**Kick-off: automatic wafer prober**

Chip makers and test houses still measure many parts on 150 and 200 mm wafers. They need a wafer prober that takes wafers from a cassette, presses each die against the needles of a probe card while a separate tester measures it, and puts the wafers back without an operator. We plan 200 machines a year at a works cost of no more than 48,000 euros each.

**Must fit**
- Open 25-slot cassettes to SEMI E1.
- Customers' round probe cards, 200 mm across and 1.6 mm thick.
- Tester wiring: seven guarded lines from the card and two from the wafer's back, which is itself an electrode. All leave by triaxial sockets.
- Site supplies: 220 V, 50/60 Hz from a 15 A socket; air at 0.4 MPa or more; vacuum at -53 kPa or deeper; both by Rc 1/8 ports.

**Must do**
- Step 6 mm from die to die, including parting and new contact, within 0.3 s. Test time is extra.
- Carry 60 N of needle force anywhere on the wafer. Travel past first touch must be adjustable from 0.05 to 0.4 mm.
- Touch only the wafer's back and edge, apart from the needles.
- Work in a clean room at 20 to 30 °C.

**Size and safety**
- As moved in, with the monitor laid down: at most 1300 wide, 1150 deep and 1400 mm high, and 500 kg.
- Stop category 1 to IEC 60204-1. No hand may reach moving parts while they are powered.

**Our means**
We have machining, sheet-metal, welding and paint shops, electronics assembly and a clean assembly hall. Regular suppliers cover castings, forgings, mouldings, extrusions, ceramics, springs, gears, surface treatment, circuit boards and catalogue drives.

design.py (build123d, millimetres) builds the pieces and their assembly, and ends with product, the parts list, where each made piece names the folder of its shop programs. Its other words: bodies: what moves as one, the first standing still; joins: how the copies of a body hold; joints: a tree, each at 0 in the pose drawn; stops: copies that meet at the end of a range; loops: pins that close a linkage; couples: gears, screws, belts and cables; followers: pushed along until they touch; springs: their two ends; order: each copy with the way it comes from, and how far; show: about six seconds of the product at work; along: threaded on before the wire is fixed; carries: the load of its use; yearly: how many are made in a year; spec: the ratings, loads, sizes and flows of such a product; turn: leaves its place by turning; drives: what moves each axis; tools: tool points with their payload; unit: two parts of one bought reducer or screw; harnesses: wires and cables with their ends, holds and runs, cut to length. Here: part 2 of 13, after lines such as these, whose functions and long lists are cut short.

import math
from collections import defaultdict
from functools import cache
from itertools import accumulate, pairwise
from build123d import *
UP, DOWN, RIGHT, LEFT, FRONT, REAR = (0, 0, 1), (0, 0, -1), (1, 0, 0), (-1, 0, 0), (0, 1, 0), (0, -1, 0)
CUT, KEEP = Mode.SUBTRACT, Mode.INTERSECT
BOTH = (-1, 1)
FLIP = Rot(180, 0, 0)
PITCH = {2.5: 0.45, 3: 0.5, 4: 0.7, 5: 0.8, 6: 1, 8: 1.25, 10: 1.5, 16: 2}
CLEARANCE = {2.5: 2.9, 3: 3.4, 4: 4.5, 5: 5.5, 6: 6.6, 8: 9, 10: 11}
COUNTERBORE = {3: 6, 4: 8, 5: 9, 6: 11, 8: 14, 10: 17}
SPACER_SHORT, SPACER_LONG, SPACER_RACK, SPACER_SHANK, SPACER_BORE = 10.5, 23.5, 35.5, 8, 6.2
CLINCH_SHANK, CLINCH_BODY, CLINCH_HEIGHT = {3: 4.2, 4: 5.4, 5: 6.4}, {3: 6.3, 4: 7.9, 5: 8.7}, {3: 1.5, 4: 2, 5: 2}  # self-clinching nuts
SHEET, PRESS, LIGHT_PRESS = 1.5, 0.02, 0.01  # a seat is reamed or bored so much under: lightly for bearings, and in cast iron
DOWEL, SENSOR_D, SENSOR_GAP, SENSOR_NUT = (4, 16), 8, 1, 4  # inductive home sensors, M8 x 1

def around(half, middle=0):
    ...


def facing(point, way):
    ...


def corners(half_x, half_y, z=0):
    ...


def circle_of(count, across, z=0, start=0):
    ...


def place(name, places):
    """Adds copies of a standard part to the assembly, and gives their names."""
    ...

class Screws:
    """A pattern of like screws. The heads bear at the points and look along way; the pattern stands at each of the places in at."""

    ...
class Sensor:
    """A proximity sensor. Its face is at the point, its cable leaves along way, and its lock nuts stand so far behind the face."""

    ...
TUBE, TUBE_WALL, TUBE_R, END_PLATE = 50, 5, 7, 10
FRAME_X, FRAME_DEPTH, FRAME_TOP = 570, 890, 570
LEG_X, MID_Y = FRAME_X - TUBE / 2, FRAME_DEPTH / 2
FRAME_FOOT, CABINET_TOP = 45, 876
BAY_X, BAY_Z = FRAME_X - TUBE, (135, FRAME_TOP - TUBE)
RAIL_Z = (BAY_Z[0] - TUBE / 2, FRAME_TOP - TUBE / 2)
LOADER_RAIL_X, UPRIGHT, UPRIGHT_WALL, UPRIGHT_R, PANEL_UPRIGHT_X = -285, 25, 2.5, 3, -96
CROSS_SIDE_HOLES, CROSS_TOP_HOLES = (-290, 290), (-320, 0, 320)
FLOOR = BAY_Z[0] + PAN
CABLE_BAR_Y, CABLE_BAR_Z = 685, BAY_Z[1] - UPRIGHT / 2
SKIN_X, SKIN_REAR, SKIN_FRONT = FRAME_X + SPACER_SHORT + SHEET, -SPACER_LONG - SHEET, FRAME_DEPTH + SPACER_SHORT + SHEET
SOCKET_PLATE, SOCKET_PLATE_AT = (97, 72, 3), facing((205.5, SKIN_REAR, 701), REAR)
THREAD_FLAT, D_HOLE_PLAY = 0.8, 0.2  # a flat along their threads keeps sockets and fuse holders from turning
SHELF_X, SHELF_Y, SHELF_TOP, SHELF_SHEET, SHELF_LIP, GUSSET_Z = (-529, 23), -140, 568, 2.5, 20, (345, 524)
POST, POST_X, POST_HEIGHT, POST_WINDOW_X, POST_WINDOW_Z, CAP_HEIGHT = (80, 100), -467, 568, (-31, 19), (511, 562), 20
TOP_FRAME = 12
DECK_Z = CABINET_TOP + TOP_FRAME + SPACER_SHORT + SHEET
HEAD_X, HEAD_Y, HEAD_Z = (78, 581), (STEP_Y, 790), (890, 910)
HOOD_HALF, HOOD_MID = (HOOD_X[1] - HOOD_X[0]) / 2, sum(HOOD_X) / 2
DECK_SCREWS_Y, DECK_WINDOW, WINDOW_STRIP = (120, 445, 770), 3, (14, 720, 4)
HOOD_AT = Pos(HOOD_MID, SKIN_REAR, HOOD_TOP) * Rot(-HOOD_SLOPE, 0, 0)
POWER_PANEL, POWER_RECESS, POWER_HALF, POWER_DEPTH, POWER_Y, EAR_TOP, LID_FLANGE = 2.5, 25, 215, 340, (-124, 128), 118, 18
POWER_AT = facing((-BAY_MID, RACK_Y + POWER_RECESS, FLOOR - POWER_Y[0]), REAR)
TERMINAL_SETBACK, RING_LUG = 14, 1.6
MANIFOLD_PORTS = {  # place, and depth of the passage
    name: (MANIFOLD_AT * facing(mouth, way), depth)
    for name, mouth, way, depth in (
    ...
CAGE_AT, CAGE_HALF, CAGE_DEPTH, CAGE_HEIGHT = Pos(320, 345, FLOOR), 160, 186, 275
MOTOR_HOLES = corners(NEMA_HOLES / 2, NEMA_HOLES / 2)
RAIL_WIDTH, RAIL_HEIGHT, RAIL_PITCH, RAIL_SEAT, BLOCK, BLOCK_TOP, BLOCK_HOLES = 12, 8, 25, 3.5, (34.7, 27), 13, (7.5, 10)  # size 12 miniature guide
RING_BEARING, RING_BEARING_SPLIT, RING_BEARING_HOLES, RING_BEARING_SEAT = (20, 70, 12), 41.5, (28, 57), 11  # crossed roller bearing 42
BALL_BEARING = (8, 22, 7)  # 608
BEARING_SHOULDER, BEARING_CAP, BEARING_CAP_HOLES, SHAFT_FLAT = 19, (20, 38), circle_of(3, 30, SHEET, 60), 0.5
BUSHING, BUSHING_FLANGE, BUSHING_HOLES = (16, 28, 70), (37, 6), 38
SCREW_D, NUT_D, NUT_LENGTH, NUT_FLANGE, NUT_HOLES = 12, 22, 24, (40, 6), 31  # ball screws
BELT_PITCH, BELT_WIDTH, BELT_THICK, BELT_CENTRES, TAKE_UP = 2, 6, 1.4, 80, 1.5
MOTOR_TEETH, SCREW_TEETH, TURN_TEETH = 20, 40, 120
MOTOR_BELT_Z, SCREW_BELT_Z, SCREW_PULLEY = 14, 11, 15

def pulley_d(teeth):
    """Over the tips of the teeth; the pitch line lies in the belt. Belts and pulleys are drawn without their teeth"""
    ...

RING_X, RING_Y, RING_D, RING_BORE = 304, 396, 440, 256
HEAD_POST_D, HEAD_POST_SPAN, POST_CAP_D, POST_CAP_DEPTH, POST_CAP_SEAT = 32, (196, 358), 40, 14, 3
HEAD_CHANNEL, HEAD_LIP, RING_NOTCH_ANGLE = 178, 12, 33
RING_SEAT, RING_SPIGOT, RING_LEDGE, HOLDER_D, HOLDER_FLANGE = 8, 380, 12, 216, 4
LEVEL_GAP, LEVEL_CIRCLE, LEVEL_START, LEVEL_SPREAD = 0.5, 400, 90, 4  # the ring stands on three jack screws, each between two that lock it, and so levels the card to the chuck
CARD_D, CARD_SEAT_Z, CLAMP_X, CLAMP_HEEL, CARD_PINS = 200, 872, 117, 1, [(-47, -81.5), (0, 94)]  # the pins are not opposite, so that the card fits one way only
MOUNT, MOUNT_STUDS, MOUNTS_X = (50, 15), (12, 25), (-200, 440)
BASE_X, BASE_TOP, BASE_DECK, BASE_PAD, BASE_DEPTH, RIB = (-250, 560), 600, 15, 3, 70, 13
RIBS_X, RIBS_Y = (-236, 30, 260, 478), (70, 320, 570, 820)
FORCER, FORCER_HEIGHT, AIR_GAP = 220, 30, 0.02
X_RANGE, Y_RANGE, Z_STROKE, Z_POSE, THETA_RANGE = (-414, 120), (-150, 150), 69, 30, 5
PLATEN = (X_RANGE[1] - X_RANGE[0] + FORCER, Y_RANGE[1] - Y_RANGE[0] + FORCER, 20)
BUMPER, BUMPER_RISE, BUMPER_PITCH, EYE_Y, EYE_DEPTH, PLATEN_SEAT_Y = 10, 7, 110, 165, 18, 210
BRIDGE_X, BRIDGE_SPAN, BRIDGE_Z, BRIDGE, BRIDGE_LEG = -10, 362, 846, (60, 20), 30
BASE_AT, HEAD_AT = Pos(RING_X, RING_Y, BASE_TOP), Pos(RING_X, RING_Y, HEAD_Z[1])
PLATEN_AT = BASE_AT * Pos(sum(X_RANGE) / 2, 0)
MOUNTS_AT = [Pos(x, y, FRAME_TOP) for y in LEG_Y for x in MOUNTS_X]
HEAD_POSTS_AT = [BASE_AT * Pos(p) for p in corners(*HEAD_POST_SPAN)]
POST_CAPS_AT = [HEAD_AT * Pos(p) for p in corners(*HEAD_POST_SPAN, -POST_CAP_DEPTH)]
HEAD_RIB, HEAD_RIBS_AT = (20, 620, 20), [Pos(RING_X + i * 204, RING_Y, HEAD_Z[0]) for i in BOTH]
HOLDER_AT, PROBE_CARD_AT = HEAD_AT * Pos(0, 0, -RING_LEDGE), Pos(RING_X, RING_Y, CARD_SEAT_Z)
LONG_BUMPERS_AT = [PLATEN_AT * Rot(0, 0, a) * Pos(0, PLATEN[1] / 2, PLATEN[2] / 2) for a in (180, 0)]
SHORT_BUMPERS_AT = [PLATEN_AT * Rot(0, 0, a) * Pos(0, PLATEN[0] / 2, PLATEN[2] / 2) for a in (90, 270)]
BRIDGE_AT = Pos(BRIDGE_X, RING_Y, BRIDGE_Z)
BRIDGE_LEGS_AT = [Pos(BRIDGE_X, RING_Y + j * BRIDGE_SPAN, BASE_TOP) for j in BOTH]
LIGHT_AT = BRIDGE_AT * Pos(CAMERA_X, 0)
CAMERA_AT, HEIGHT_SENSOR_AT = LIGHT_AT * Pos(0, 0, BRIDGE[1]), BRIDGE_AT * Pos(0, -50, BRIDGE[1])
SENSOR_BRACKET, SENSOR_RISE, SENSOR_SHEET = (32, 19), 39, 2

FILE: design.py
HOME_BRACKETS_AT = [  # the forcer homes in the platen's front left corner
    PLATEN_AT * Rot(0, 0, turn) * Pos(along, size / 2 + BUMPER + 1) for turn, along, size in ((90, 170, PLATEN[0]), (0, -270, PLATEN[1]))
]
X_SENSOR, Y_SENSOR = (Sensor("Home sensor", at, (0, -BUMPER, SENSOR_RISE), FRONT, BUMPER - SENSOR_NUT, BUMPER + SENSOR_SHEET) for at in HOME_BRACKETS_AT)
BRACKET_HOLES = [(i * 9, 13, SENSOR_SHEET) for i in BOTH]
HOME_BRACKET_SCREWS = Screws("Button", 4, 8, BRACKET_HOLES, at=HOME_BRACKETS_AT)
LEG_PINS_AT, BRIDGE_PINS_AT = (  # the upper pin is off centre, so that a leg cannot go in upside down
    [at * Pos(0, y, z - DOWEL[1] / 2) for at in BRIDGE_LEGS_AT] for y, z in ((0, 0), (8, BRIDGE_Z - BASE_TOP))
)
LEG_PINS, BRIDGE_PINS = place("Dowel 4x16", LEG_PINS_AT), place("Dowel 4x16", BRIDGE_PINS_AT)
MOUNT_NUTS_AT = [at * Pos(0, 0, MOUNT[1] + BASE_DECK) for at in MOUNTS_AT]
MOUNT_NUTS = place("Nut M8", MOUNT_NUTS_AT)
BASE_EARTH = Screws("Button", 4, 8, [(-190, 470, BASE_TOP - BASE_DECK - RING_LUG)], DOWN)
PLATEN_SCREWS = Screws("Cap", 8, 25, [(x, j * PLATEN_SEAT_Y, -BASE_DECK) for x in (-297, 0, 297) for j in BOTH], DOWN, PLATEN_AT)
HEAD_POST_SCREWS = Screws("Cap", 10, 30, [(0, 0, -BASE_DECK)], DOWN, HEAD_POSTS_AT)
HEAD_SCREWS = Screws("Cap", 10, 30, [(0, 0, POST_CAP_SEAT)], at=POST_CAPS_AT)
HEAD_RIB_SCREWS = Screws("Cap", 5, 16, [(0, y, -9) for y in range(-275, 276, 110)], DOWN, HEAD_RIBS_AT)
RING_JACKS = Screws("Set", 6, 8, circle_of(3, LEVEL_CIRCLE, -LEVEL_GAP, LEVEL_START), at=HEAD_AT)
RING_SCREWS = Screws("Cap", 5, 12, [p for j in BOTH for p in circle_of(3, LEVEL_CIRCLE, -5, LEVEL_START + j * LEVEL_SPREAD)], at=HEAD_AT)
HOLDER_SCREWS = Screws("Button", 4, 12, circle_of(4, 2 * CLAMP_X, HOLDER_FLANGE, 45), at=HOLDER_AT)
LONG_BUMPER_SCREWS = Screws("Button", 8, 20, [(k * BUMPER_PITCH, BUMPER, 0) for k in range(-3, 4)], FRONT, LONG_BUMPERS_AT)
SHORT_BUMPER_SCREWS = Screws("Button", 8, 20, [(k * BUMPER_PITCH, BUMPER, 0) for k in range(-2, 3)], FRONT, SHORT_BUMPERS_AT)
BRIDGE_LEG_SCREWS = Screws("Cap", 8, 30, [(i * 16, 0, -BASE_DECK) for i in BOTH], DOWN, BRIDGE_LEGS_AT)
BRIDGE_SCREWS = Screws("Cap", 8, 25, corners(16, BRIDGE_SPAN, 11), at=BRIDGE_AT)
SPOT_FACES = {MOUNT[0] + 4: MOUNTS_AT, 18: PLATEN_SCREWS.places + HEAD_POST_SCREWS.places + BRIDGE_LEG_SCREWS.places, 44: BASE_EARTH.places}
CAMERA_SCREWS = Screws("Cap", 4, 12, [(i * 22, y, 4) for i in BOTH for y in (0, 120)], at=CAMERA_AT)
LIGHT_SCREWS = Screws("Button", 3, 10, [(i * 21, 0, -4) for i in BOTH], DOWN, LIGHT_AT * Rot(0, 0, 90))

# Stage
TOOTH = 1.016  # pitch of the platen's and the poles' teeth
TOOTH_GROOVE, TOOTH_FLANK = 0.5, 30  # the platen's grooves: wide at the top, and the flanks' angle off the upright
GROOVE_DEPTH = TOOTH_GROOVE / 2 / math.tan(math.radians(TOOTH_FLANK))
TILE_TEETH, TILE_THICK, TILE_GRID, TILE_BOND = 60, 3, (12, 8), 0.05  # the tiles cover all that the poles pass over
TILE = TILE_TEETH * TOOTH
TILE_BED, TILE_RELIEF = [count * TILE + 2 * TILE_BOND for count in TILE_GRID], 6
TILES_AT = [PLATEN_AT * Pos(0, 0, PLATEN[2]) * at for at in GridLocations(TILE, TILE, *TILE_GRID).locations]
POLE, POLE_SPACING, CORE_SPACING = 8.5 * TOOTH, 20.5 * TOOTH, 35.25 * TOOTH  # half a pitch between poles, a quarter between phases
CORE_STACK, CORE_WEB, CORE_TOP, CORE_BOND, CORE_PLAY = 40, (7, 13), 18.7, 0.3, 0.02
COIL, FORMER_WALL, FORMER_LENGTH, FORMER_RIM, COIL_LEAD = (11, 4), 0.8, POLE_SPACING - POLE, 1, (2.4, 1.2, 22)
COIL_TOP = CORE_WEB[1] + FORMER_WALL + COIL[1]
POCKET = (CORE_SPACING + POLE_SPACING + POLE + 2 * CORE_PLAY, 52, CORE_TOP + CORE_BOND)  # its ends locate the outer poles, its sides the formers
POCKET_XY = (49 * TOOTH, 72)  # an axis's two units lie whole pitches apart
GALLERY_X, GALLERY_Z, GALLERY_LENGTH, FEED_GROOVE, FEED_SPAN = -20, 14, 134, (4, 0.2), (40, 90)
ORIFICE_Y = sum(FEED_SPAN) / 2
RAM, RAM_HEIGHT, RAM_FOOT, RAM_NUT_Z, Z_RAIL, Z_RAIL_FOOT = 80, 109, 32, 28, 140, -29.5
RAM_LEG, RAM_LEG_DROP, RAIL_EDGE, RAIL_WELL, WELL_FLOOR = ((-9, 9), (27, RAM / 2)), 29, 1.5, ((-11, 11), (24.5, 51)), 2  # the rails go down into wells in the forcer
CHEEK, CHEEK_FOOT, CHEEK_RIB, CHEEK_BLOCKS_Z = (70, 16, 110), (42, 13), 12, (59.5, 94.5)
Z_STOP, Z_STOP_PIN, Z_STOP_SEAT = (25, 20), (8, 24), 16
TABLE_D, TABLE_HUB, HUB_BORE, TABLE_HEIGHT, INSULATOR, CHUCK_HOLES = 170, (38, 2), 20, 8, (134, 13), 152
CHUCK_D, CHUCK_HEIGHT, CHUCK_GROOVES, CHUCK_GROOVE, CHUCK_PASSAGE, SUCTION_HOLE = 205, 14, (30, 70, 112, 132, 185), (1.5, 0.5), 90, 1.2
BLEED_HOLE, PIN_HOLE = 0.5, 3.8
CHUCK_SHIM = (4.3, 12, 0.5)  # three, peeled until the chuck lies parallel to the platen
WAFER_D, WAFER_THICK = 200, 0.725  # SEMI M1
PIN_CIRCLE, PIN_RING, PIN_LIFT, PIN_SINK, PLUNGER_Y, THETA_ARM = 100, (84, 130, 3), 9.5, 0.5, 59, 62
LIFT_PIN_D, PLUNGER_D, PLUNGER_SPIGOT, PLUNGER_HEAD = 3.05, 4.94, 3 + PRESS, (7.5, 1)
PLUNGER_BUSH, PLUNGER_SLOT, PLUNGER_LANDING = (5, 7, 6), 1, (22, 4)  # one plunger runs in a bush, the other in a slot that points at it
PIN_SPRING = (6, 0.4, 7)  # mean diameter, wire, turns
THETA_Z, THETA_FACE, NEEDLE_CAMERA_X, Z_MOTOR_Z = 86, -30, 84, 25
STAGE_AT = BASE_AT * Pos(0, 0, PLATEN[2])
FORCER_TOP_AT = STAGE_AT * Pos(0, 0, FORCER_HEIGHT)
QUARTERS = [Rot(0, 0, 90 * k) for k in range(4)]
UNITS_AT = [STAGE_AT * turn * Pos(POCKET_XY) for turn in QUARTERS]
CORES_AT = [at * Pos(i * CORE_SPACING / 2, 0) for at in UNITS_AT for i in BOTH]
MOTOR_SOCKET, MOTOR_SOCKETS_AT = (12.7, 7.4, 10), [at * Pos(CORE_SPACING / 2, 0, FORCER_HEIGHT) for at in UNITS_AT]
GALLERIES_AT = [STAGE_AT * turn * facing((GALLERY_X, FORCER / 2, GALLERY_Z), FRONT) for turn in QUARTERS]
CHEEKS_AT = [FORCER_TOP_AT * Rot(0, 0, a) * Pos(0, RAM / 2 + BLOCK_TOP) for a in (0, 180)]
Z_BRACKET_AT, Z_BRACKET_FEET = FORCER_TOP_AT * Pos(BELT_CENTRES, 0), [(0, j * 30, 12) for j in BOTH]
Z_MOTOR_AT = Z_BRACKET_AT * Pos(0, 0, Z_MOTOR_Z) * FLIP
RAM_AT = STAGE_AT * Pos(0, 0, RAM_FOOT + Z_POSE)
UPRIGHT_RAIL = Plane((0, 0, 0), x_dir=UP, z_dir=FRONT).location
Z_RAILS_AT = [RAM_AT * Rot(0, 0, a) * Pos(0, RAM / 2, Z_RAIL_FOOT + Z_RAIL / 2) * UPRIGHT_RAIL for a in (0, 180)]
Z_BLOCKS_AT = [at * Pos(0, -BLOCK_TOP, z) * UPRIGHT_RAIL for at in CHEEKS_AT for z in CHEEK_BLOCKS_Z]
Z_NUT_AT = RAM_AT * Pos(0, 0, RAM_NUT_Z) * FLIP
THETA_BEARING_AT = RAM_AT * Pos(0, 0, RAM_HEIGHT - RING_BEARING_SEAT)
THETA_RACE_AT = THETA_BEARING_AT * Rot(0, 0, 15)
TABLE_AT = THETA_BEARING_AT * Pos(0, 0, RING_BEARING[2])
INSULATOR_AT = TABLE_AT * Pos(0, 0, TABLE_HEIGHT)
CHUCK_AT = INSULATOR_AT * Pos(0, 0, INSULATOR[1])
WAFER_AT = CHUCK_AT * Pos(0, 0, CHUCK_HEIGHT)
CHUCK_PORT_AT = CHUCK_AT * facing((0, -CHUCK_D / 2 + 1, 6), REAR)
PLUNGER = RAM_FOOT + RAM_HEIGHT - RING_BEARING_SEAT + RING_BEARING[2] + TABLE_HEIGHT - FORCER_HEIGHT - CHEEK[2] + PLUNGER_LANDING[1] + PIN_LIFT
PLUNGERS_AT = [INSULATOR_AT * Pos(0, -j * PLUNGER_Y) for j in BOTH]
PIN_SPRINGS_AT = [at * Pos(0, 0, PLUNGER_HEAD[1] - PLUNGER) for at in PLUNGERS_AT]
PIN_SPRING_FITTED = PLUNGER - PLUNGER_HEAD[1] - TABLE_HEIGHT + TABLE_HUB[1]
THETA_BRACKET_AT, FORK_AT = RAM_AT * Pos(-RAM / 2, 0, THETA_Z), RAM_AT * Pos(-THETA_ARM, 0, THETA_Z)
THETA_MOTOR_AT = FORK_AT * facing((0, THETA_FACE, 0), FRONT)
BALL_PLUNGER, BALL_PLUNGER_AT = (4, 9, 2.5, 0.8), FORK_AT * facing((0, 2.5, 16), FRONT)  # thread, length, ball, travel
CAMERA_BRACKET_AT = RAM_AT * Pos(RAM / 2, 0, THETA_Z)
NEEDLE_CAMERA_AT = CAMERA_BRACKET_AT * Pos(NEEDLE_CAMERA_X, 0)
CLEANING_D, CLEANING_HEAD, CLEANING_STEM, CLEANING_XY, CLEANING_POST = 30, 6, 14, (36, 138), WAFER_AT.position.Z - NEEDLE_CAMERA_AT.position.Z
CLEANING_POST_AT = CAMERA_BRACKET_AT * Pos(CLEANING_XY)  # in front of the chuck, so that it comes under the hatch
BOOM_X, BOOM_D, BOOM_SPIGOT, BOOM_LENGTH, BOOM_RISE, CARRIER_Y, CARRIER_RAIL = -84, 12, 8, 385, 14, 100, 595
BOOM_GUIDE, BOOM_BUSHING = (44, 30, 28), (22, 32)
BOOM_GUIDE_AT = FORCER_TOP_AT * Pos(BOOM_X, -95)
CARRIER_RAIL_AT = Pos(RING_X + sum(X_RANGE) / 2 + BOOM_X, CARRIER_Y, BASE_TOP)
CARRIER_BLOCK_AT = Pos(RING_X + BOOM_X, CARRIER_Y, BASE_TOP)
CARRIER_AT = CARRIER_BLOCK_AT * Pos(0, 0, BLOCK_TOP)
BOOM_Z = PLATEN[2] + FORCER_HEIGHT + BOOM_RISE - BLOCK_TOP
CARRIER, LEAD_HOLE = (26, 30), 9
LEAF, LEAF_Z, LEAF_SLIT, HEAD_RELIEF = (13, 0.8), 42, 0.5, 0.5  # long and thick: the flexure under the carrier's head
X_LOOP_Y, Y_LOOP_X, Y_LOOP_FOOT, LOOP_SHELF_Z, LOOP_SHEET = 70, RING_X - 124, RING_X - 103.5, 775, 3  # the y loop's upper leg passes outside the lowered chuck


def rail_holes(length):
    count = int((length - (30 if length == Z_RAIL else 10)) // RAIL_PITCH) + 1
    return [((k - (count - 1) / 2) * RAIL_PITCH, 0, RAIL_SEAT) for k in range(count)]


GALLERY_PLUGS = Screws("Set", 6, 6, [(0, 0, -0.5)], at=[GALLERIES_AT[k] for k in (0, 1, 3)])  # with thread sealant
CHEEK_SCREWS = Screws("Cap", 5, 20, [(x, 30, CHEEK_FOOT[1]) for x in (-27, 0, 27)], at=CHEEKS_AT)
Z_BLOCK_SCREWS = Screws("Cap", 3, 16, corners(*BLOCK_HOLES, BLOCK_TOP + 13), at=Z_BLOCKS_AT)
Z_RAIL_SCREWS = Screws("Cap", 3, 10, rail_holes(Z_RAIL), at=Z_RAILS_AT)
Z_BRACKET_SCREWS = Screws("Cap", 4, 20, Z_BRACKET_FEET, at=Z_BRACKET_AT)
Z_MOTOR_SCREWS = Screws("Cap", 3, 8, MOTOR_HOLES, at=Z_MOTOR_AT * Pos(0, 0, 4))
Z_NUT_SCREWS = Screws("Cap", 4, 12, circle_of(4, NUT_HOLES, NUT_FLANGE[1], 45), at=Z_NUT_AT)
THETA_BEARING_SCREWS = Screws("Cap", 3, 16, circle_of(6, RING_BEARING_HOLES[1], 8.7), at=THETA_RACE_AT)
TABLE_SCREWS = Screws("Cap", 3, 16, circle_of(6, RING_BEARING_HOLES[0], TABLE_HEIGHT), at=TABLE_AT)
INSULATOR_SCREWS = Screws("Cap", 4, 12, circle_of(3, CHUCK_HOLES, 6, 60), at=INSULATOR_AT)
CHUCK_SCREWS = Screws("Cap", 4, 12, circle_of(3, CHUCK_HOLES, -6), DOWN, CHUCK_AT)
THETA_BRACKET_SCREWS = Screws("Cap", 4, 12, [(-5, -2, j * 10) for j in BOTH], LEFT, THETA_BRACKET_AT * Pos(0, 0, -3))
THETA_MOTOR_SCREWS = Screws("Cap", 2.5, 8, corners(11.5, 11.5, 5), at=THETA_MOTOR_AT)
CAMERA_BRACKET_SCREWS = Screws("Cap", 4, 12, [(5, j * 9, -13) for j in BOTH], RIGHT, CAMERA_BRACKET_AT)
NEEDLE_CAMERA_SCREWS = Screws("Cap", 3, 10, [(0, j * 10, -6) for j in BOTH], DOWN, NEEDLE_CAMERA_AT)
CLEANING_POST_SCREW = Screws("Cap", 5, 16, [(0, 0, -6)], DOWN, CLEANING_POST_AT)
BOOM_GUIDE_SCREWS = Screws("Cap", 4, 25, [(i * 16, 0, 18) for i in BOTH], at=BOOM_GUIDE_AT)
CARRIER_RAIL_SCREWS = Screws("Cap", 3, 10, [rail_holes(CARRIER_RAIL)[k] for k in (0, 3, 6, 10, 13, 17, 20, 23)], at=CARRIER_RAIL_AT)
CARRIER_SCREWS = Screws("Cap", 3, 8, corners(*BLOCK_HOLES, 5), at=CARRIER_AT)
LOOP_BRACKET_SCREWS = Screws("Button", 4, 10, [(-CARRIER[0] / 2 - LOOP_SHEET, 0, z) for z in (16, 34)], LEFT, CARRIER_AT)
Z_CAP_SCREWS = Screws("Button", 3, 6, BEARING_CAP_HOLES, at=FORCER_TOP_AT)
BIAS_SCREW = Screws("Button", 3, 6, [(22, -91, -1)], DOWN, CHUCK_AT)
STAGE_EARTH = Screws("Button", 3, 6, [(-102, -50, 1)], at=FORCER_TOP_AT)
CHEEK_PINS_AT = [CHEEKS_AT[0] * Pos(i * 27, CHEEK[1] / 2, -7) for i in BOTH]  # the front guide is the master; the rear rail and cheek find their places from it before they are tightened
CHEEK_PINS = place("Dowel 4x16", CHEEK_PINS_AT)
Z_SENSOR = Sensor("Home sensor", CHEEKS_AT[1], (-14, SENSOR_GAP - BLOCK_TOP, 28), FRONT, BLOCK_TOP + CHEEK[1] - SENSOR_GAP)
Z_STOPS_AT = [RAM_AT * Rot(0, 0, a) * facing((Z_STOP[0], RAM / 2 - Z_STOP_SEAT, Z_STOP[1]), FRONT) for a in (0, 180)]
Z_SCREW_AT, THETA_PIN_AT = FORCER_TOP_AT * Rot(0, 0, 60), INSULATOR_AT * Pos(-THETA_ARM, 0, -20)

# Loader
LOADER_X, LOADER_PLATE_X, LOADER_PLATE_Y, LOADER_PLATE = -415, (-515, -262), (28, 862), 12
CASSETTE_Y, PREALIGNER_Y, CABLE_SLOT = 750, 136, ((20, -150), (60, -150))
ELEVATOR_RANGE, LIFT_RANGE, TURN_RANGE, REACH = (-275, 2), (-4, 16), 90, 220
SHAFT_SPAN, TIE_SPAN, TIE_D, YOKE, FOOT_PLATE, NUT_WELL, PLATFORM, NEST = 60, 42, 12, 15, 20, 10, 12, 3
FLOAT_FIT, FLOAT_ROOM = 0.02, 1.5  # the elevator screw's lower bearing slides in its seat, and stands clear of the floor
PLATFORM_OUTLINE = [(120, -102), (120, 48), (72, 108)]
CASSETTE_OUTLINE = [(116, -85), (116, 45), (69, 104)]
H_BAR, H_BAR_GUIDE, H_BAR_LEAD, PRESENCE_XY, CABLE_TUBE, TUBE_THREAD = (14, 30), (18, 7.5), (8, 2.5), (35, 22), (12, 7), (28, 9)
H_BAR_WALLS = {200: (85, 55), 150: (58, 38)}  # by wafer size: half the room between a cassette's walls, on the open and on the closed side of its H-bar
GUIDE_SPOTS = {  # in the four inside corners of the H
    size: [(i * (half - H_BAR_GUIDE[0] / 2 - 0.2), y + j * (H_BAR_GUIDE[0] / 2 + 0.2)) for i in BOTH for half, y, j in zip(walls, H_BAR, BOTH)] for size, walls in H_BAR_WALLS.items()
}
SLOTS, SLOT_PITCH, FIRST_SLOT, CASSETTE_HEIGHT, SLOT_ROOT, SLOT_TIP = 25, 6.35, 25.4, 203, (101, 0.85), (93, 2.05)  # SEMI E1 200 mm cassette
LIFT_TABLE_Z, LIFT_TABLE, LIFT_SHAFT, LIFT_SCREW_X, LIFT_NUT_HOLE, COLLAR = 124, 16, 176, -58, 10.5, (30, 10)
TURN_HUB, TURN_MOTOR_Z, BEAM_X, BEAM_Y, BEAM = (56, 32), 10, (-151, 136), (-24, 49), 8
REACH_RAIL, REACH_HOME, REACH_PULLEYS, REACH_BELT_Y, CARRIAGE = 260, -125, (-128, 126), 26, 24
BELT_CLAMP, BELT_CLAMP_Z, BELT_CLAMP_HEEL, BELT_TOOTH = (12, 5), (-10, 16), 3, (1.2, 0.7)
BLADE_CENTRE, BLADE_THICK, BLADE_SEAL, BLADE_WIDTH, BLADE_SLOT, BLADE_PORT = 259, 1.9, 0.1, 70, 40, 2.5
BLADE_ROOT, BLADE_FENCE, BLADE_CLAMP = (-20, 20), (3, 1.5), 2
STAND_HEIGHT, STAND_SHEET, SPINDLE_CHUCK, SPINDLE_HUB, SPINDLE_BORE, SPINDLE_CUP = 198, 4, (36, 20), (20, 14), 8.02, (30, 0.5)
LOADER_AT = Pos(LOADER_X, RING_Y, FRAME_TOP + LOADER_PLATE)
ELEVATOR_AT = LOADER_AT * Pos(0, CASSETTE_Y - RING_Y)
UNDER_ELEVATOR_AT = ELEVATOR_AT * Pos(0, 0, -LOADER_PLATE)
PLATFORM_AT = Pos(LOADER_X, CASSETTE_Y, DECK_Z - PLATFORM)
CASSETTE_AT = PLATFORM_AT * Pos(0, 0, PLATFORM - NEST)
H_BAR_GUIDES_AT = [CASSETTE_AT * Pos(spot) for spot in GUIDE_SPOTS[WAFER_D]]
YOKE_DROP = BUSHING[2] + ELEVATOR_RANGE[1]
TIE_LENGTH = YOKE_DROP + YOKE - ELEVATOR_RANGE[0]
ELEVATOR_SHAFT = DECK_Z - PLATFORM - FRAME_TOP + YOKE_DROP
YOKE_AT, ELEVATOR_FOOT_AT = UNDER_ELEVATOR_AT * Pos(0, 0, -YOKE_DROP), UNDER_ELEVATOR_AT * Pos(0, 0, -TIE_LENGTH)
CABLE_TUBE_AT, CABLE_TUBE_LENGTH = PLATFORM_AT * Pos(PRESENCE_XY) * FLIP, ELEVATOR_SHAFT + YOKE + 2
TUBE_GLAND_AT = CABLE_TUBE_AT * Pos(0, 0, CABLE_TUBE_LENGTH)
ELEVATOR_MOTOR_AT = ELEVATOR_AT * Pos(0, -BELT_CENTRES, SCREW_BELT_Z - MOTOR_BELT_Z)
BUSHINGS_AT = [*(UNDER_ELEVATOR_AT * Pos(i * SHAFT_SPAN, 0) * FLIP for i in BOTH), *(LOADER_AT * Pos(0, j * SHAFT_SPAN) for j in BOTH)]
LIFT_MOTOR_AT, LIFT_TABLE_AT = LOADER_AT * Pos(LIFT_SCREW_X, 0, -LOADER_PLATE), LOADER_AT * Pos(0, 0, LIFT_TABLE_Z)
LIFT_NUT_AT = LIFT_TABLE_AT * Pos(LIFT_SCREW_X, 0) * FLIP
COLLARS_AT = [LOADER_AT * Pos(0, -SHAFT_SPAN, z) for z in (BUSHING[2] - LIFT_RANGE[0], -LOADER_PLATE - LIFT_RANGE[1] - COLLAR[1])]
TURN_MOTOR_AT = LIFT_TABLE_AT * Pos(BELT_CENTRES, 0, TURN_MOTOR_Z)
TURN_BELT_AT = LIFT_TABLE_AT * Pos(0, 0, TURN_MOTOR_Z + MOTOR_BELT_Z)
TURN_BEARING_AT = LIFT_TABLE_AT * Pos(0, 0, LIFT_TABLE - RING_BEARING_SEAT)
TURN_HUB_AT = TURN_BEARING_AT * Pos(0, 0, RING_BEARING[2])
BEAM_AT = TURN_HUB_AT * Pos(0, 0, TURN_HUB[1])
REACH_MOTOR_AT, IDLER_AT = BEAM_AT * Pos(REACH_PULLEYS[0], REACH_BELT_Y), BEAM_AT * Pos(REACH_PULLEYS[1], REACH_BELT_Y, BEAM)
REACH_RAIL_AT, REACH_BLOCK_AT = BEAM_AT * Pos(REACH_HOME + REACH / 2, 0, BEAM), BEAM_AT * Pos(REACH_HOME, 0, BEAM)
CARRIAGE_AT = REACH_BLOCK_AT * Pos(0, 0, BLOCK_TOP)
BELT_CLAMP_XY = (14, REACH_BELT_Y - pulley_d(MOTOR_TEETH) / 2)
BELT_CLAMP_AT = CARRIAGE_AT * facing((*BELT_CLAMP_XY, 0), REAR)
BLADE_AT = CARRIAGE_AT * Pos(0, 0, CARRIAGE + BLADE_SEAL)
BLADE_PORT_AT = CARRIAGE_AT * facing((0, -BLOCK[1] / 2, 14), REAR)
REACH_STOPS_AT = [REACH_RAIL_AT * Pos(i * (REACH / 2 + BLOCK[0] / 2 + 2), -10, -BEAM) for i in BOTH]
REACH_STOPS = place("Dowel 4x16", REACH_STOPS_AT)
MAPPER, MAPPER_SPAN, MAPPER_HOLES = (14, 40, 12), 124, [(0, j * 12, 0) for j in BOTH]  # under the top frame, where all 25 slots pass the beams
EMITTER_AT, RECEIVER_AT = (Pos(LOADER_X, CASSETTE_Y + j * MAPPER_SPAN, CABINET_TOP) * Rot(0, 0, -90 * j) for j in BOTH)
SLIDE_OUT, SLIDE_SENSOR, SLIDE_SENSOR_HOLES, REFLECTOR = 3.5, ((-12, 12), (-28, 4), 12), [(i * 8, -12, 12) for i in BOTH], (30, 0.5)
SLIDE_BEAM_Y = CASSETTE_Y - WAFER_D / 2 - SLIDE_OUT  # an upright beam past the cassette's mouth; a wafer that stands out breaks it, and the elevator stays still
SLIDE_SENSOR_AT, SLIDE_LEAD = LOADER_AT * Pos(0, SLIDE_BEAM_Y - RING_Y), (0, -21, 0)
REFLECTOR_AT = HOOD_AT * Pos(LOADER_X - HOOD_MID, SLIDE_BEAM_Y - SKIN_REAR, -SHEET) * FLIP
STAND_AT = LOADER_AT * Pos(0, PREALIGNER_Y - RING_Y)
SPINDLE_AT, EDGE_SENSOR_AT = STAND_AT * Pos(0, 0, STAND_HEIGHT - STAND_SHEET), STAND_AT * Pos(-88, 0, STAND_HEIGHT)
SPINDLE_CHUCK_AT = SPINDLE_AT * Pos(0, 0, 10)
STEPPERS_AT = [Z_MOTOR_AT, TURN_MOTOR_AT, REACH_MOTOR_AT]
MOTOR_PULLEYS_AT = [at * Pos(0, 0, MOTOR_BELT_Z) for at in (*STEPPERS_AT, ELEVATOR_MOTOR_AT)]
SCREW_PULLEYS_AT = [Z_SCREW_AT, ELEVATOR_AT * Rot(0, 0, -90)]
BALL_BEARINGS_AT = [at * Pos(0, 0, -k * BALL_BEARING[2]) for at, k in ((FORCER_TOP_AT, 2), (FORCER_TOP_AT, 1), (ELEVATOR_AT, 1), (ELEVATOR_FOOT_AT * Pos(0, 0, -NUT_WELL), 1))]
FITTINGS_AT = {
    "forcer inlet": GALLERIES_AT[2], "chuck inlet": CHUCK_PORT_AT, "blade inlet": BLADE_PORT_AT,
    **{name: at for name, (at, _) in MANIFOLD_PORTS.items() if name != "plug"},
}
FITTING_OF = {name: place("Inlet fitting" if name in ("vacuum", "air") else "Hose fitting", [at])[0] for name, at in FITTINGS_AT.items()}
LOADER_SCREWS = Screws("Cap", 5, 20, [*((LOADER_RAIL_X, MID_Y + y, 0) for y in CROSS_TOP_HOLES[::2]), (-500, 38, 0), (-500, 852, 0)], at=Pos(0, 0, FRAME_TOP + LOADER_PLATE))
BUSHING_SCREWS = Screws("Cap", 4, 12, circle_of(4, BUSHING_HOLES, 2, 45), at=BUSHINGS_AT)
TIE_TOP_SCREWS = Screws("Cap", 6, 25, [(0, j * TIE_SPAN, -7) for j in BOTH], at=ELEVATOR_AT)
TIE_FOOT_SCREWS = Screws("Cap", 6, 35, [(0, j * TIE_SPAN, -FOOT_PLATE) for j in BOTH], DOWN, ELEVATOR_FOOT_AT)
YOKE_SCREWS = Screws("Cap", 8, 25, [(i * SHAFT_SPAN, 0, -9) for i in BOTH], DOWN, YOKE_AT)
PLATFORM_SCREWS = Screws("Cap", 8, 16, [(i * SHAFT_SPAN, 0, 4) for i in BOTH], at=PLATFORM_AT)
H_BAR_SCREWS = Screws("Button", 4, 16, [(0, 0, H_BAR_GUIDE[1])], at=H_BAR_GUIDES_AT)
ELEVATOR_NUT_SCREWS = Screws("Cap", 4, 12, circle_of(4, NUT_HOLES, NUT_FLANGE[1], 45), at=YOKE_AT)
ELEVATOR_MOTOR_SCREWS = Screws("Cap", 3, 6, MOTOR_HOLES, at=ELEVATOR_MOTOR_AT * Pos(0, 0, 3))
LIFT_MOTOR_SCREWS = Screws("Cap", 3, 16, MOTOR_HOLES, at=LIFT_MOTOR_AT * Pos(0, 0, LOADER_PLATE))
LIFT_SHAFT_SCREWS = Screws("Cap", 8, 20, [(0, j * SHAFT_SPAN, 7) for j in BOTH], at=LIFT_TABLE_AT)
LIFT_NUT_SCREWS = Screws("Cap", 3, 10, circle_of(4, 16, 3.5, 45), at=LIFT_NUT_AT)
TURN_MOTOR_SCREWS = Screws("Cap", 3, 10, MOTOR_HOLES, at=TURN_MOTOR_AT * Pos(0, 0, LIFT_TABLE - TURN_MOTOR_Z))
TURN_BEARING_SCREWS = Screws("Cap", 3, 12, circle_of(6, RING_BEARING_HOLES[1], 8.7), at=TURN_BEARING_AT)
TURN_HUB_SCREWS = Screws("Cap", 3, 16, circle_of(6, RING_BEARING_HOLES[0], 9), at=TURN_HUB_AT)
BEAM_SCREWS = Screws("Cap", 4, 12, corners(14, 18, 3.5), at=BEAM_AT)
REACH_MOTOR_SCREWS = Screws("Cap", 3, 8, MOTOR_HOLES, at=REACH_MOTOR_AT * Pos(0, 0, 4))
REACH_RAIL_SCREWS = Screws("Cap", 3, 10, rail_holes(REACH_RAIL)[::2], at=REACH_RAIL_AT)
CARRIAGE_SCREWS = Screws("Cap", 3, 16, corners(*BLOCK_HOLES, 13), at=CARRIAGE_AT)
BELT_CLAMP_SCREW = Screws("Cap", 4, 12, [(0, sum(BELT_CLAMP_Z) / 2, -BELT_CLAMP[1])], DOWN, BELT_CLAMP_AT)
BLADE_SCREWS = Screws("Button", 3, 10, corners(14, 6.5, BLADE_THICK + BLADE_CLAMP), at=BLADE_AT)  # on both sides of the vacuum channel
MAPPER_SCREWS = Screws("Cap", 3, 16, MAPPER_HOLES, at=[at * Pos(0, 0, TOP_FRAME) for at in (EMITTER_AT, RECEIVER_AT)])
SLIDE_SENSOR_SCREWS = Screws("Cap", 3, 20, SLIDE_SENSOR_HOLES, at=SLIDE_SENSOR_AT)
STAND_SCREWS = Screws("Cap", 5, 12, [(x, 4, STAND_SHEET) for x in (-85, -40)], at=STAND_AT)
SPINDLE_SCREWS = Screws("Cap", 3, 8, MOTOR_HOLES, at=SPINDLE_AT * Pos(0, 0, STAND_SHEET))
EDGE_SENSOR_SCREWS = Screws("Cap", 4, 12, [(x, 0, -STAND_SHEET) for x in (-32, 10)], DOWN, EDGE_SENSOR_AT)
MOTOR_PULLEY_SCREWS = Screws("Set", 3, 5, [(0, 7.5 - SHAFT_FLAT, 7)], FRONT, MOTOR_PULLEYS_AT)
SCREW_PULLEY_SCREWS = Screws("Set", 3, 5, [(0, 9 - SHAFT_FLAT, 4)], FRONT, SCREW_PULLEYS_AT)
TURN_PULLEY_SCREW = Screws("Set", 4, 6, [(0, TURN_HUB[0] / 2 + 6 - SHAFT_FLAT, 8.5)], FRONT, TURN_BELT_AT)
COLLAR_SCREWS = Screws("Set", 4, 6, [(0, -BUSHING[0] / 2 - 6, COLLAR[1] / 2)], REAR, COLLARS_AT)
SPINDLE_CHUCK_SCREW = Screws("Set", 3, 6, [(0, 10 - SHAFT_FLAT, 6)], FRONT, SPINDLE_CHUCK_AT)
ELEVATOR_CAP_SCREWS = Screws("Button", 3, 6, BEARING_CAP_HOLES, at=ELEVATOR_AT)
LIFT_BRACKET_AT = LOADER_AT * Pos(0, SHAFT_SPAN + BUSHING[0] / 2 + BUMPER + SENSOR_GAP, -LOADER_PLATE) * Rot(0, 180, 0)
LIFT_BRACKET_SCREWS = Screws("Button", 4, 8, BRACKET_HOLES, at=LIFT_BRACKET_AT)
LIFT_SENSOR = Sensor("Home sensor", LIFT_BRACKET_AT, (0, -BUMPER, SENSOR_RISE), FRONT, BUMPER - SENSOR_NUT, BUMPER + SENSOR_SHEET)
ELEVATOR_SENSOR = Sensor("Home sensor", ELEVATOR_FOOT_AT, (0, -21, -SENSOR_GAP), DOWN, FOOT_PLATE - SENSOR_GAP)
TURN_SENSOR = Sensor("Long home sensor", BEAM_AT, (46, -44, -SENSOR_GAP), DOWN, BEAM_AT.position.Z - LIFT_TABLE_AT.position.Z - LIFT_TABLE - SENSOR_GAP - SENSOR_NUT)
PRESENCE_SENSOR = Sensor("Cassette sensor", CASSETTE_AT, (*PRESENCE_XY, -0.3), DOWN)
REACH_SENSOR = Sensor("Home sensor", BEAM_AT, (REACH_HOME - 8, -11, BEAM + 2), DOWN, BEAM + 2)

MONITOR, MONITOR_OVERHANG = (305, 370, 22), 150
MONITOR_TILT = math.degrees(math.asin((HEAD_Z[1] - DECK_Z - DECK_WINDOW) / MONITOR_OVERHANG))
MONITOR_AT = Pos(HEAD_X[0], 341, HEAD_Z[1]) * Rot(0, -MONITOR_TILT, 0) * Pos(MONITOR[0] / 2 - MONITOR_OVERHANG, 0)
MONITOR_FOOT_D, MONITOR_NECK, MONITOR_LEAN = 180, 92, 11
TOWER_D, TOWER_POLE, TOWER_BASE, TOWER_LENS = 70, (24, 315), 55, 40
TOWER_AT = facing((-134, 465, DECK_Z + DECK_WINDOW + TOWER_D / 2), FRONT)
MAINS_PLUG, POWER_TOP = (38, 70), POWER_AT.position.Z + POWER_Y[1] + SHEET
MAINS_PLUG_AT = Pos(-200, 228, POWER_TOP)

# Cable tie mounts: the copy that each sits on, its place, the way it faces, the way the bundle runs
TIE_MOUNT, LARGE_TIE_MOUNT, TIE_MOUNT_HEIGHT, SADDLE_WIDTH, SADDLE_SEAT = 12.5, 28, 4.5, 10, (-7.5, 0, 1.5)
BASE_SKIN, FORCER_TOP, BEAM_EDGE, UMBILICAL = BASE_TOP - BASE_PAD, FORCER_TOP_AT.position.Z, BEAM_AT.position.Z + BEAM / 2, 15
TIES = {
    "base in": ("Base-1", (300, X_LOOP_Y, BASE_SKIN), UP, LEFT, UMBILICAL),
    "base middle": ("Base-1", (160, X_LOOP_Y, BASE_SKIN), UP, LEFT, UMBILICAL),
    "base out": ("Base-1", (15, X_LOOP_Y, BASE_SKIN), UP, LEFT, UMBILICAL),
    "carrier in": ("Loop bracket-1", (Y_LOOP_X - 50, X_LOOP_Y, LOOP_SHELF_Z), UP, RIGHT, UMBILICAL),
    "carrier bend": ("Loop bracket-1", (Y_LOOP_X, 132, LOOP_SHELF_Z), UP, FRONT, UMBILICAL),
    "carrier out": ("Loop bracket-1", (Y_LOOP_X, 360, LOOP_SHELF_Z), UP, FRONT, UMBILICAL),
    "forcer in": ("Forcer-1", (Y_LOOP_FOOT, RING_Y + 20, FORCER_TOP), UP, REAR, UMBILICAL),
    "forcer corner": ("Forcer-1", (RING_X - 50, RING_Y - 68, FORCER_TOP), UP, REAR, UMBILICAL),
    "forcer rear": ("Forcer-1", (RING_X - 15, RING_Y - 103, FORCER_TOP), UP, RIGHT, 11),
    "forcer right": ("Forcer-1", (RING_X + 45, RING_Y - 103, FORCER_TOP), UP, RIGHT, 8),
    "floor left": ("Floor pan-1", (215, 215, FLOOR), UP, RIGHT, 9),
    "floor right": ("Floor pan-1", (340, 212, FLOOR), UP, RIGHT, 9),
    "floor rear": ("Floor pan-1", (290, 156, FLOOR), UP, (1, 0.3, 0), 8),
    "base rib": ("Base-1", (400, RIBS_Y[1] + SADDLE_SEAT[0], BASE_TOP - BASE_DEPTH), DOWN, REAR, 11),
    **{
        name: ("Cable bar-1", tuple(Vector(x, CABLE_BAR_Y, CABLE_BAR_Z) + Vector(face) * UPRIGHT / 2), face, along, thick)
        for name, x, face, along, thick in (
            *((f"bar {name}", x, DOWN, LEFT, 16) for name, x in (("right", 150), ("middle", 5), ("left", -140))),
            ("bar ports", 310, REAR, LEFT, 15), ("bar bend", 165, REAR, LEFT, 15), ("bar bridge", 150, FRONT, LEFT, 9), ("bar panel", 440, DOWN, LEFT, 7),
        )
    },
    "loader rail": ("Cross rail-5", (LOADER_RAIL_X, 600, BAY_Z[1]), DOWN, LEFT, 16),
    "rail corner": ("Cross rail-5", (LOADER_RAIL_X - TUBE / 2, 670, RAIL_Z[1] + 10), LEFT, FRONT, 3),
    "rail loop": ("Cross rail-5", (LOADER_RAIL_X - TUBE / 2, 800, RAIL_Z[1] - 13), LEFT, DOWN, 3),
    "plate right": ("Loader plate-1", (-355, 460, FRAME_TOP), DOWN, REAR, 10),
    "loader plate": ("Loader plate-1", (-355, 320, FRAME_TOP), DOWN, REAR, 10),
    "plate left": ("Loader plate-1", (-485, 540, FRAME_TOP), DOWN, (-0.5, -1, 0), 4),
    "beam": ("Arm beam-1", (LOADER_X - 52, RING_Y, BEAM_AT.position.Z), DOWN, RIGHT, 8),
    "beam hose": ("Arm beam-1", (LOADER_X - 55, RING_Y + BEAM_Y[0], BEAM_EDGE), REAR, RIGHT, 4),
    "plate top": ("Loader plate-1", (-395, 180, FRAME_TOP + LOADER_PLATE), UP, REAR, 8),
    "forcer edge": ("Forcer-1", (RING_X + 103, RING_Y - 52, FORCER_TOP), UP, FRONT, 4),
    "forcer side": ("Forcer-1", (RING_X + 103, RING_Y + 52, FORCER_TOP), UP, FRONT, 4),
    "base rear": ("Base-1", (310, 25, BASE_SKIN), UP, RIGHT, 4),
    "base front": ("Base-1", (-90, 788, BASE_SKIN), UP, RIGHT, 7),
    "base corner": ("Base-1", (-234, 695, BASE_SKIN), UP, REAR, 3),
    "bridge leg": ("Bridge leg-2", (BRIDGE_X - BRIDGE[0] / 2, RING_Y + BRIDGE_SPAN, 720), LEFT, UP, 6),
    "bridge front": ("Bridge-1", (BRIDGE_X - BRIDGE[0] / 2, 650, BRIDGE_Z + 12), LEFT, REAR, 6),
    "bridge between": ("Bridge-1", (BRIDGE_X - BRIDGE[0] / 2, 545, BRIDGE_Z + 12), LEFT, REAR, 5),
    "bridge middle": ("Bridge-1", (BRIDGE_X - BRIDGE[0] / 2, 440, BRIDGE_Z + 12), LEFT, REAR, 5),
    "rib rear": ("Base-1", (RIBS_X[1], 230, BASE_TOP - BASE_DEPTH), DOWN, REAR, 14),
    "rib middle": ("Base-1", (RIBS_X[1], 480, BASE_TOP - BASE_DEPTH), DOWN, REAR, 14),
    "rib front": ("Base-1", (RIBS_X[1] + SADDLE_SEAT[0], 760, BASE_TOP - BASE_DEPTH), DOWN, LEFT, 8),
    "cage left": ("Card cage-1", (200, CAGE_AT.position.Y, 242), REAR, LEFT, 9),
    "cage top": ("Card cage-1", (280, CAGE_AT.position.Y, 360), REAR, DOWN, 3),
    "floor supply": ("Floor pan-1", (110, 300, FLOOR), UP, RIGHT, 11),
    "floor hoses": ("Floor pan-1", (0, 400, FLOOR), UP, FRONT, 8),

    **{f"floor {name}": ("Floor pan-1", (x, 700, FLOOR), UP, LEFT, 3) for name, x in (("front", 80), ("middle", -45), ("loader", -170), ("elevator", -300))},
    **{f"stop {name}": ("Base-1", (x, y + SADDLE_SEAT[0], BASE_TOP - BASE_DEPTH), DOWN, REAR, 6) for name, x, y in (("rear", -20, RIBS_Y[1]), ("front", -150, RIBS_Y[2]))},
    **{f"edge {name}": ("Top frame-1", (x, 851, CABINET_TOP), DOWN, LEFT, 4) for name, x in (("right", 370), ("middle", 230), ("head", 90))},
    **{f"edge {name}": ("Top frame-1", (x, 851, CABINET_TOP), DOWN, LEFT, 7) for name, x in (("start", -80), ("hatch", -150), ("left", -235))},
    **{f"top {name}": ("Top frame-1", (-255, y, CABINET_TOP), DOWN, REAR, 3) for name, y in (("front", 790), ("middle", 680))},
    "top bar": ("Top frame-1", (-315, CASSETTE_Y - MAPPER_SPAN, CABINET_TOP), DOWN, LEFT, 3),
    "sockets": ("Rear panel-1", (SOCKET_PLATE_AT.position.X, SKIN_REAR + SHEET, 782), FRONT, DOWN, 5),
    "channel": ("Head plate-1", (RING_X, 150, HEAD_Z[1] - HEAD_LIP), DOWN, REAR, 5),
    **{
        name: ("Power chassis-1", tuple((POWER_AT * Pos(at)).position), face, along, thick)
        for name, at, face, along, thick in (
            ("low front", (-88, POWER_Y[0] + SHEET, -145), UP, REAR, 9),
            ("low DC", (40, POWER_Y[0] + SHEET, -150), UP, RIGHT, 6),
            *((f"low {name}", (x, POWER_Y[0] + SHEET, -200), UP, LEFT, 13) for name, x in (("left", -125), ("middle", -20), ("right", 110))),
            ("wall left", (SHEET - POWER_HALF, 30, -220), RIGHT, UP, 14),
            *((f"high {name}", (x, 115, SHEET - POWER_DEPTH), REAR, RIGHT, 14) for name, x in (("left", -140), ("middle", -30), ("right", 100))),
            ("wall right", (POWER_HALF - SHEET, 86, -170), LEFT, REAR, 14),
        )
    },
    "cord up": ("Power lid-1", (-478, 105, POWER_TOP), UP, (-0.3, 1, 0), 13),
    "cord down": ("Power lid-1", (-430, POWER_AT.position.Y - SHEET, POWER_TOP - 10.5), REAR, DOWN, 13),
    "cord back": ("Power lid-1", (-240, POWER_AT.position.Y - SHEET, POWER_TOP - 10.5), REAR, UP, 13),
    "console right": ("Base-1", (RIBS_X[2] + SADDLE_SEAT[0], 470, BASE_TOP - BASE_DEPTH), DOWN, LEFT, 13),
    "console middle": ("Base-1", (-100, RIBS_Y[1] - 5, BASE_TOP - BASE_DEPTH), DOWN, (-1, -0.9, 0), 13),
    "console left": ("Cross rail-5", (LOADER_RAIL_X, 160, BAY_Z[1]), DOWN, (-1, -0.9, 0), 13),
    "post cap": ("Post cap-1", (POST_X - 14, -110, SHELF_TOP + POST_HEIGHT), DOWN, (0.6, -1, 0), 26),
    "post side": ("Post-1", (POST_X + POST[0] / 2, -108, 930), RIGHT, (0, 1, -1), 26),
    "hem": ("Loader deck-1", (-290, SKIN_REAR, 889), REAR, RIGHT, 26),
    "deck": ("Deck window-1", (-165, 75, DECK_Z + DECK_WINDOW), UP, (0.25, 1, 0), 26),
}
TIE_MOUNTS_AT = {name: Plane(at, x_dir=along, z_dir=face).location for name, (_, at, face, along, _) in TIES.items()}
SADDLES = {  # screwed on, where a heavy bundle hangs and at the ends of the moving loops
    "Base-1": ["base out", "base rib", "rib rear", "rib middle", "rib front", "console right", "console middle", "stop rear", "stop front"],
    "Loop bracket-1": ["carrier in", "carrier bend", "carrier out"],
    "Forcer-1": ["forcer in"],
    "Arm beam-1": ["beam", "beam hose"],
    "Cross rail-5": ["loader rail", "rail loop", "console left"],
    "Loader plate-1": ["plate right", "loader plate"],
    "Top frame-1": ["edge right", "edge hatch"],
    "Post cap-1": ["post cap"],
}
SADDLE_SCREWS = {host: Screws("Button", 3, 6, [SADDLE_SEAT], at=[TIE_MOUNTS_AT[name] for name in names]) for host, names in SADDLES.items()}
MOUNT_OF = {
    name: place("Tie saddle" if name in SADDLES.get(host, ()) else "Large tie mount" if host in ("Base-1", "Floor pan-1") else "Tie mount", [TIE_MOUNTS_AT[name]])[0]
    for name, (host, *_) in TIES.items()
    if host != "Cable bar-1"  # there the ties go round the bar itself
}


# Sketches and features that the pieces share


def rect(us, vs, radius=0):
    with BuildSketch(mode=Mode.PRIVATE) as sketch:
        with Locations((sum(us) / 2, sum(vs) / 2)):
            width, height = abs(us[1] - us[0]), abs(vs[1] - vs[0])
            RectangleRounded(width, height, radius) if radius else Rectangle(width, height)
    return sketch.sketch


def plate(width, height, radius=0, centre=(0, 0)):
    return rect(around(width / 2, centre[0]), around(height / 2, centre[1]), radius)


def discs(d, centres=((0, 0),), bore=0):
    with BuildSketch(mode=Mode.PRIVATE) as sketch:
        with Locations(*(c[:2] for c in centres)):
            Circle(d / 2)
            if bore:
                Circle(bore / 2, mode=CUT)
    return sketch.sketch


def hexagon(across_flats):
    with BuildSketch(mode=Mode.PRIVATE) as sketch:
        RegularPolygon(across_flats / 2, 6, major_radius=False)
    return sketch.sketch


def flatted(d, centres=((0, 0),)):
    """The section of a thread with its flat, or the hole for it."""
    with BuildSketch(mode=Mode.PRIVATE) as sketch:
        with Locations(*centres):
            Circle(d / 2)
            with Locations((0, d / 2)):
                Rectangle(d, 2 * THREAD_FLAT, mode=CUT)
    return sketch.sketch


def slot(start, end, width):
    with BuildSketch(mode=Mode.PRIVATE) as sketch:
        SlotCenterPoint((Vector(start) + Vector(end)) / 2, end, width)
    return sketch.sketch


def arc_slot(radius, start, sweep_angle, width):
    with BuildSketch(mode=Mode.PRIVATE) as sketch:
        with BuildLine(mode=Mode.PRIVATE):
            arc = CenterArc((0, 0), radius, start, sweep_angle)
        SlotArc(arc, width)
    return sketch.sketch


def outline(points, radius=0):
    with BuildSketch(mode=Mode.PRIVATE) as sketch:
        Polygon(*points, align=None)
        if radius:
            fillet(sketch.vertices(), radius)
    return sketch.sketch


def symmetric(half, grow=0):
    """The corners of an outline from those of its right half."""
    right = [(x + grow, y + math.copysign(grow, y)) for x, y in half]
    return right + [(-x, y) for x, y in reversed(right)]


def folded(points, thickness=SHEET):
    """Sheet seen along its bends. One face follows the points, the metal lies to their left, and the inside radius is one thickness."""
    face = [Vector(p) for p in points]
    ways = [(b - a).normalized() for a, b in pairwise(face)]
    lefts = [Vector(-way.Y, way.X) for way in ways]
    mitres = [lefts[0], *((a + b) / (1 + a.dot(b)) for a, b in pairwise(lefts)), lefts[-1]]
    back = [point + mitre * thickness for point, mitre in zip(face, mitres)]
    outside = [a.cross(b).Z > 0 for a, b in pairwise(ways)]
    with BuildSketch(mode=Mode.PRIVATE) as sketch:
        Polygon(*face, *reversed(back), align=None)
        for on_face, on_back, out in zip(face[1:], back[1:], outside):
            for corner, radius in zip((on_face, on_back), (2, 1) if out else (1, 2)):
                fillet(sketch.vertices().sort_by_distance(corner)[0], radius * thickness)
    return sketch.sketch


def pad(sketch, span, axis="z", mode=Mode.ADD):
    """Extrudes a sketch between two stations of an axis. The sketch lies in x y, in x z or in y z."""
    plane, way = {"x": (Plane.YZ, RIGHT), "y": (Plane.XZ, FRONT), "z": (Plane.XY, UP)}[axis]
    start = Pos(Vector(way) * min(span)) * plane.location * sketch
    add(extrude(start, max(span) - min(span), dir=way, mode=Mode.PRIVATE), mode=mode)


def pocket(sketch, span, axis="z"):
    pad(sketch, span, axis, CUT)


def turned(profile, mode=Mode.ADD):
    """Revolves a sketch, or a list of corners (radius, z), about z."""
    section = outline(profile) if isinstance(profile, list) else profile
    add(revolve(Plane.XZ * section, Axis.Z, mode=Mode.PRIVATE), mode=mode)


def shaft(start, *steps, bore=0):
    """A turned piece from z = start; each step is a diameter and the z at which it ends."""
    profile, z = [(bore / 2, start)], start
    for d, end in steps:
        profile += [(d / 2, z), (d / 2, end)]
        z = end
    turned([*profile, (bore / 2, z)])


def box_tube(width, height, wall, radius, span, axis="z"):
    pad(plate(width, height, radius), span, axis)
    pocket(plate(width - 2 * wall, height - 2 * wall, radius - wall), span, axis)


def seen_from(at, *others):
    """Inside a piece that stands at the place at: the frames of other places, or else the machine's own."""
    return Locations(*(at.inverse() * other for other in others or [Location()]))


def drill(at, clear=(), sunk=(), tap=(), through=(), clinch=(), dowels=(), press=PRESS):
    """The holes that screw patterns need in the piece that stands at the place at: clearance, counterbored, tapped blind or through, for a clinched spacer or nut, or reamed for dowels."""
    for screws in (*clear, *sunk):
        with seen_from(at, *screws.places):
            pocket(discs(CLEARANCE[screws.d]), (-screws.length, 0))
    for screws in sunk:
        with seen_from(at, *screws.places):
            pocket(discs(COUNTERBORE[screws.d]), (0, 60))
    for screws in tap:
        with seen_from(at, *screws.places):
            pocket(discs(screws.d), (-screws.length - 3 * PITCH[screws.d], 8 if screws.head == "Set" else 0))
    for screws in through:
        with seen_from(at, *screws.places):
            pocket(discs(screws.d), (-2 * screws.length, 0))
    for pins in dowels:
        with seen_from(at, *pins):
            pocket(discs(DOWEL[0] - press), (0, DOWEL[1]))
    for screws in clinch:
        with seen_from(at, *screws.places):
            pocket(discs(SPACER_SHANK if screws.spacers else CLINCH_SHANK[screws.d]), (-screws.length, 0))


def take_up(places, along, width):
    """Slots at these places, in which a motor is pushed along to tighten its belt."""
    with BuildSketch(mode=Mode.PRIVATE) as sketch:
        with Locations(*(p[:2] for p in places)):
            SlotCenterPoint((0, 0), Vector(along) * TAKE_UP, width)
    return sketch.sketch


def sensor_hole(at, sensor):
    with seen_from(at, sensor.at):
        pocket(discs(SENSOR_D), (-SENSOR_GAP, sensor.length))
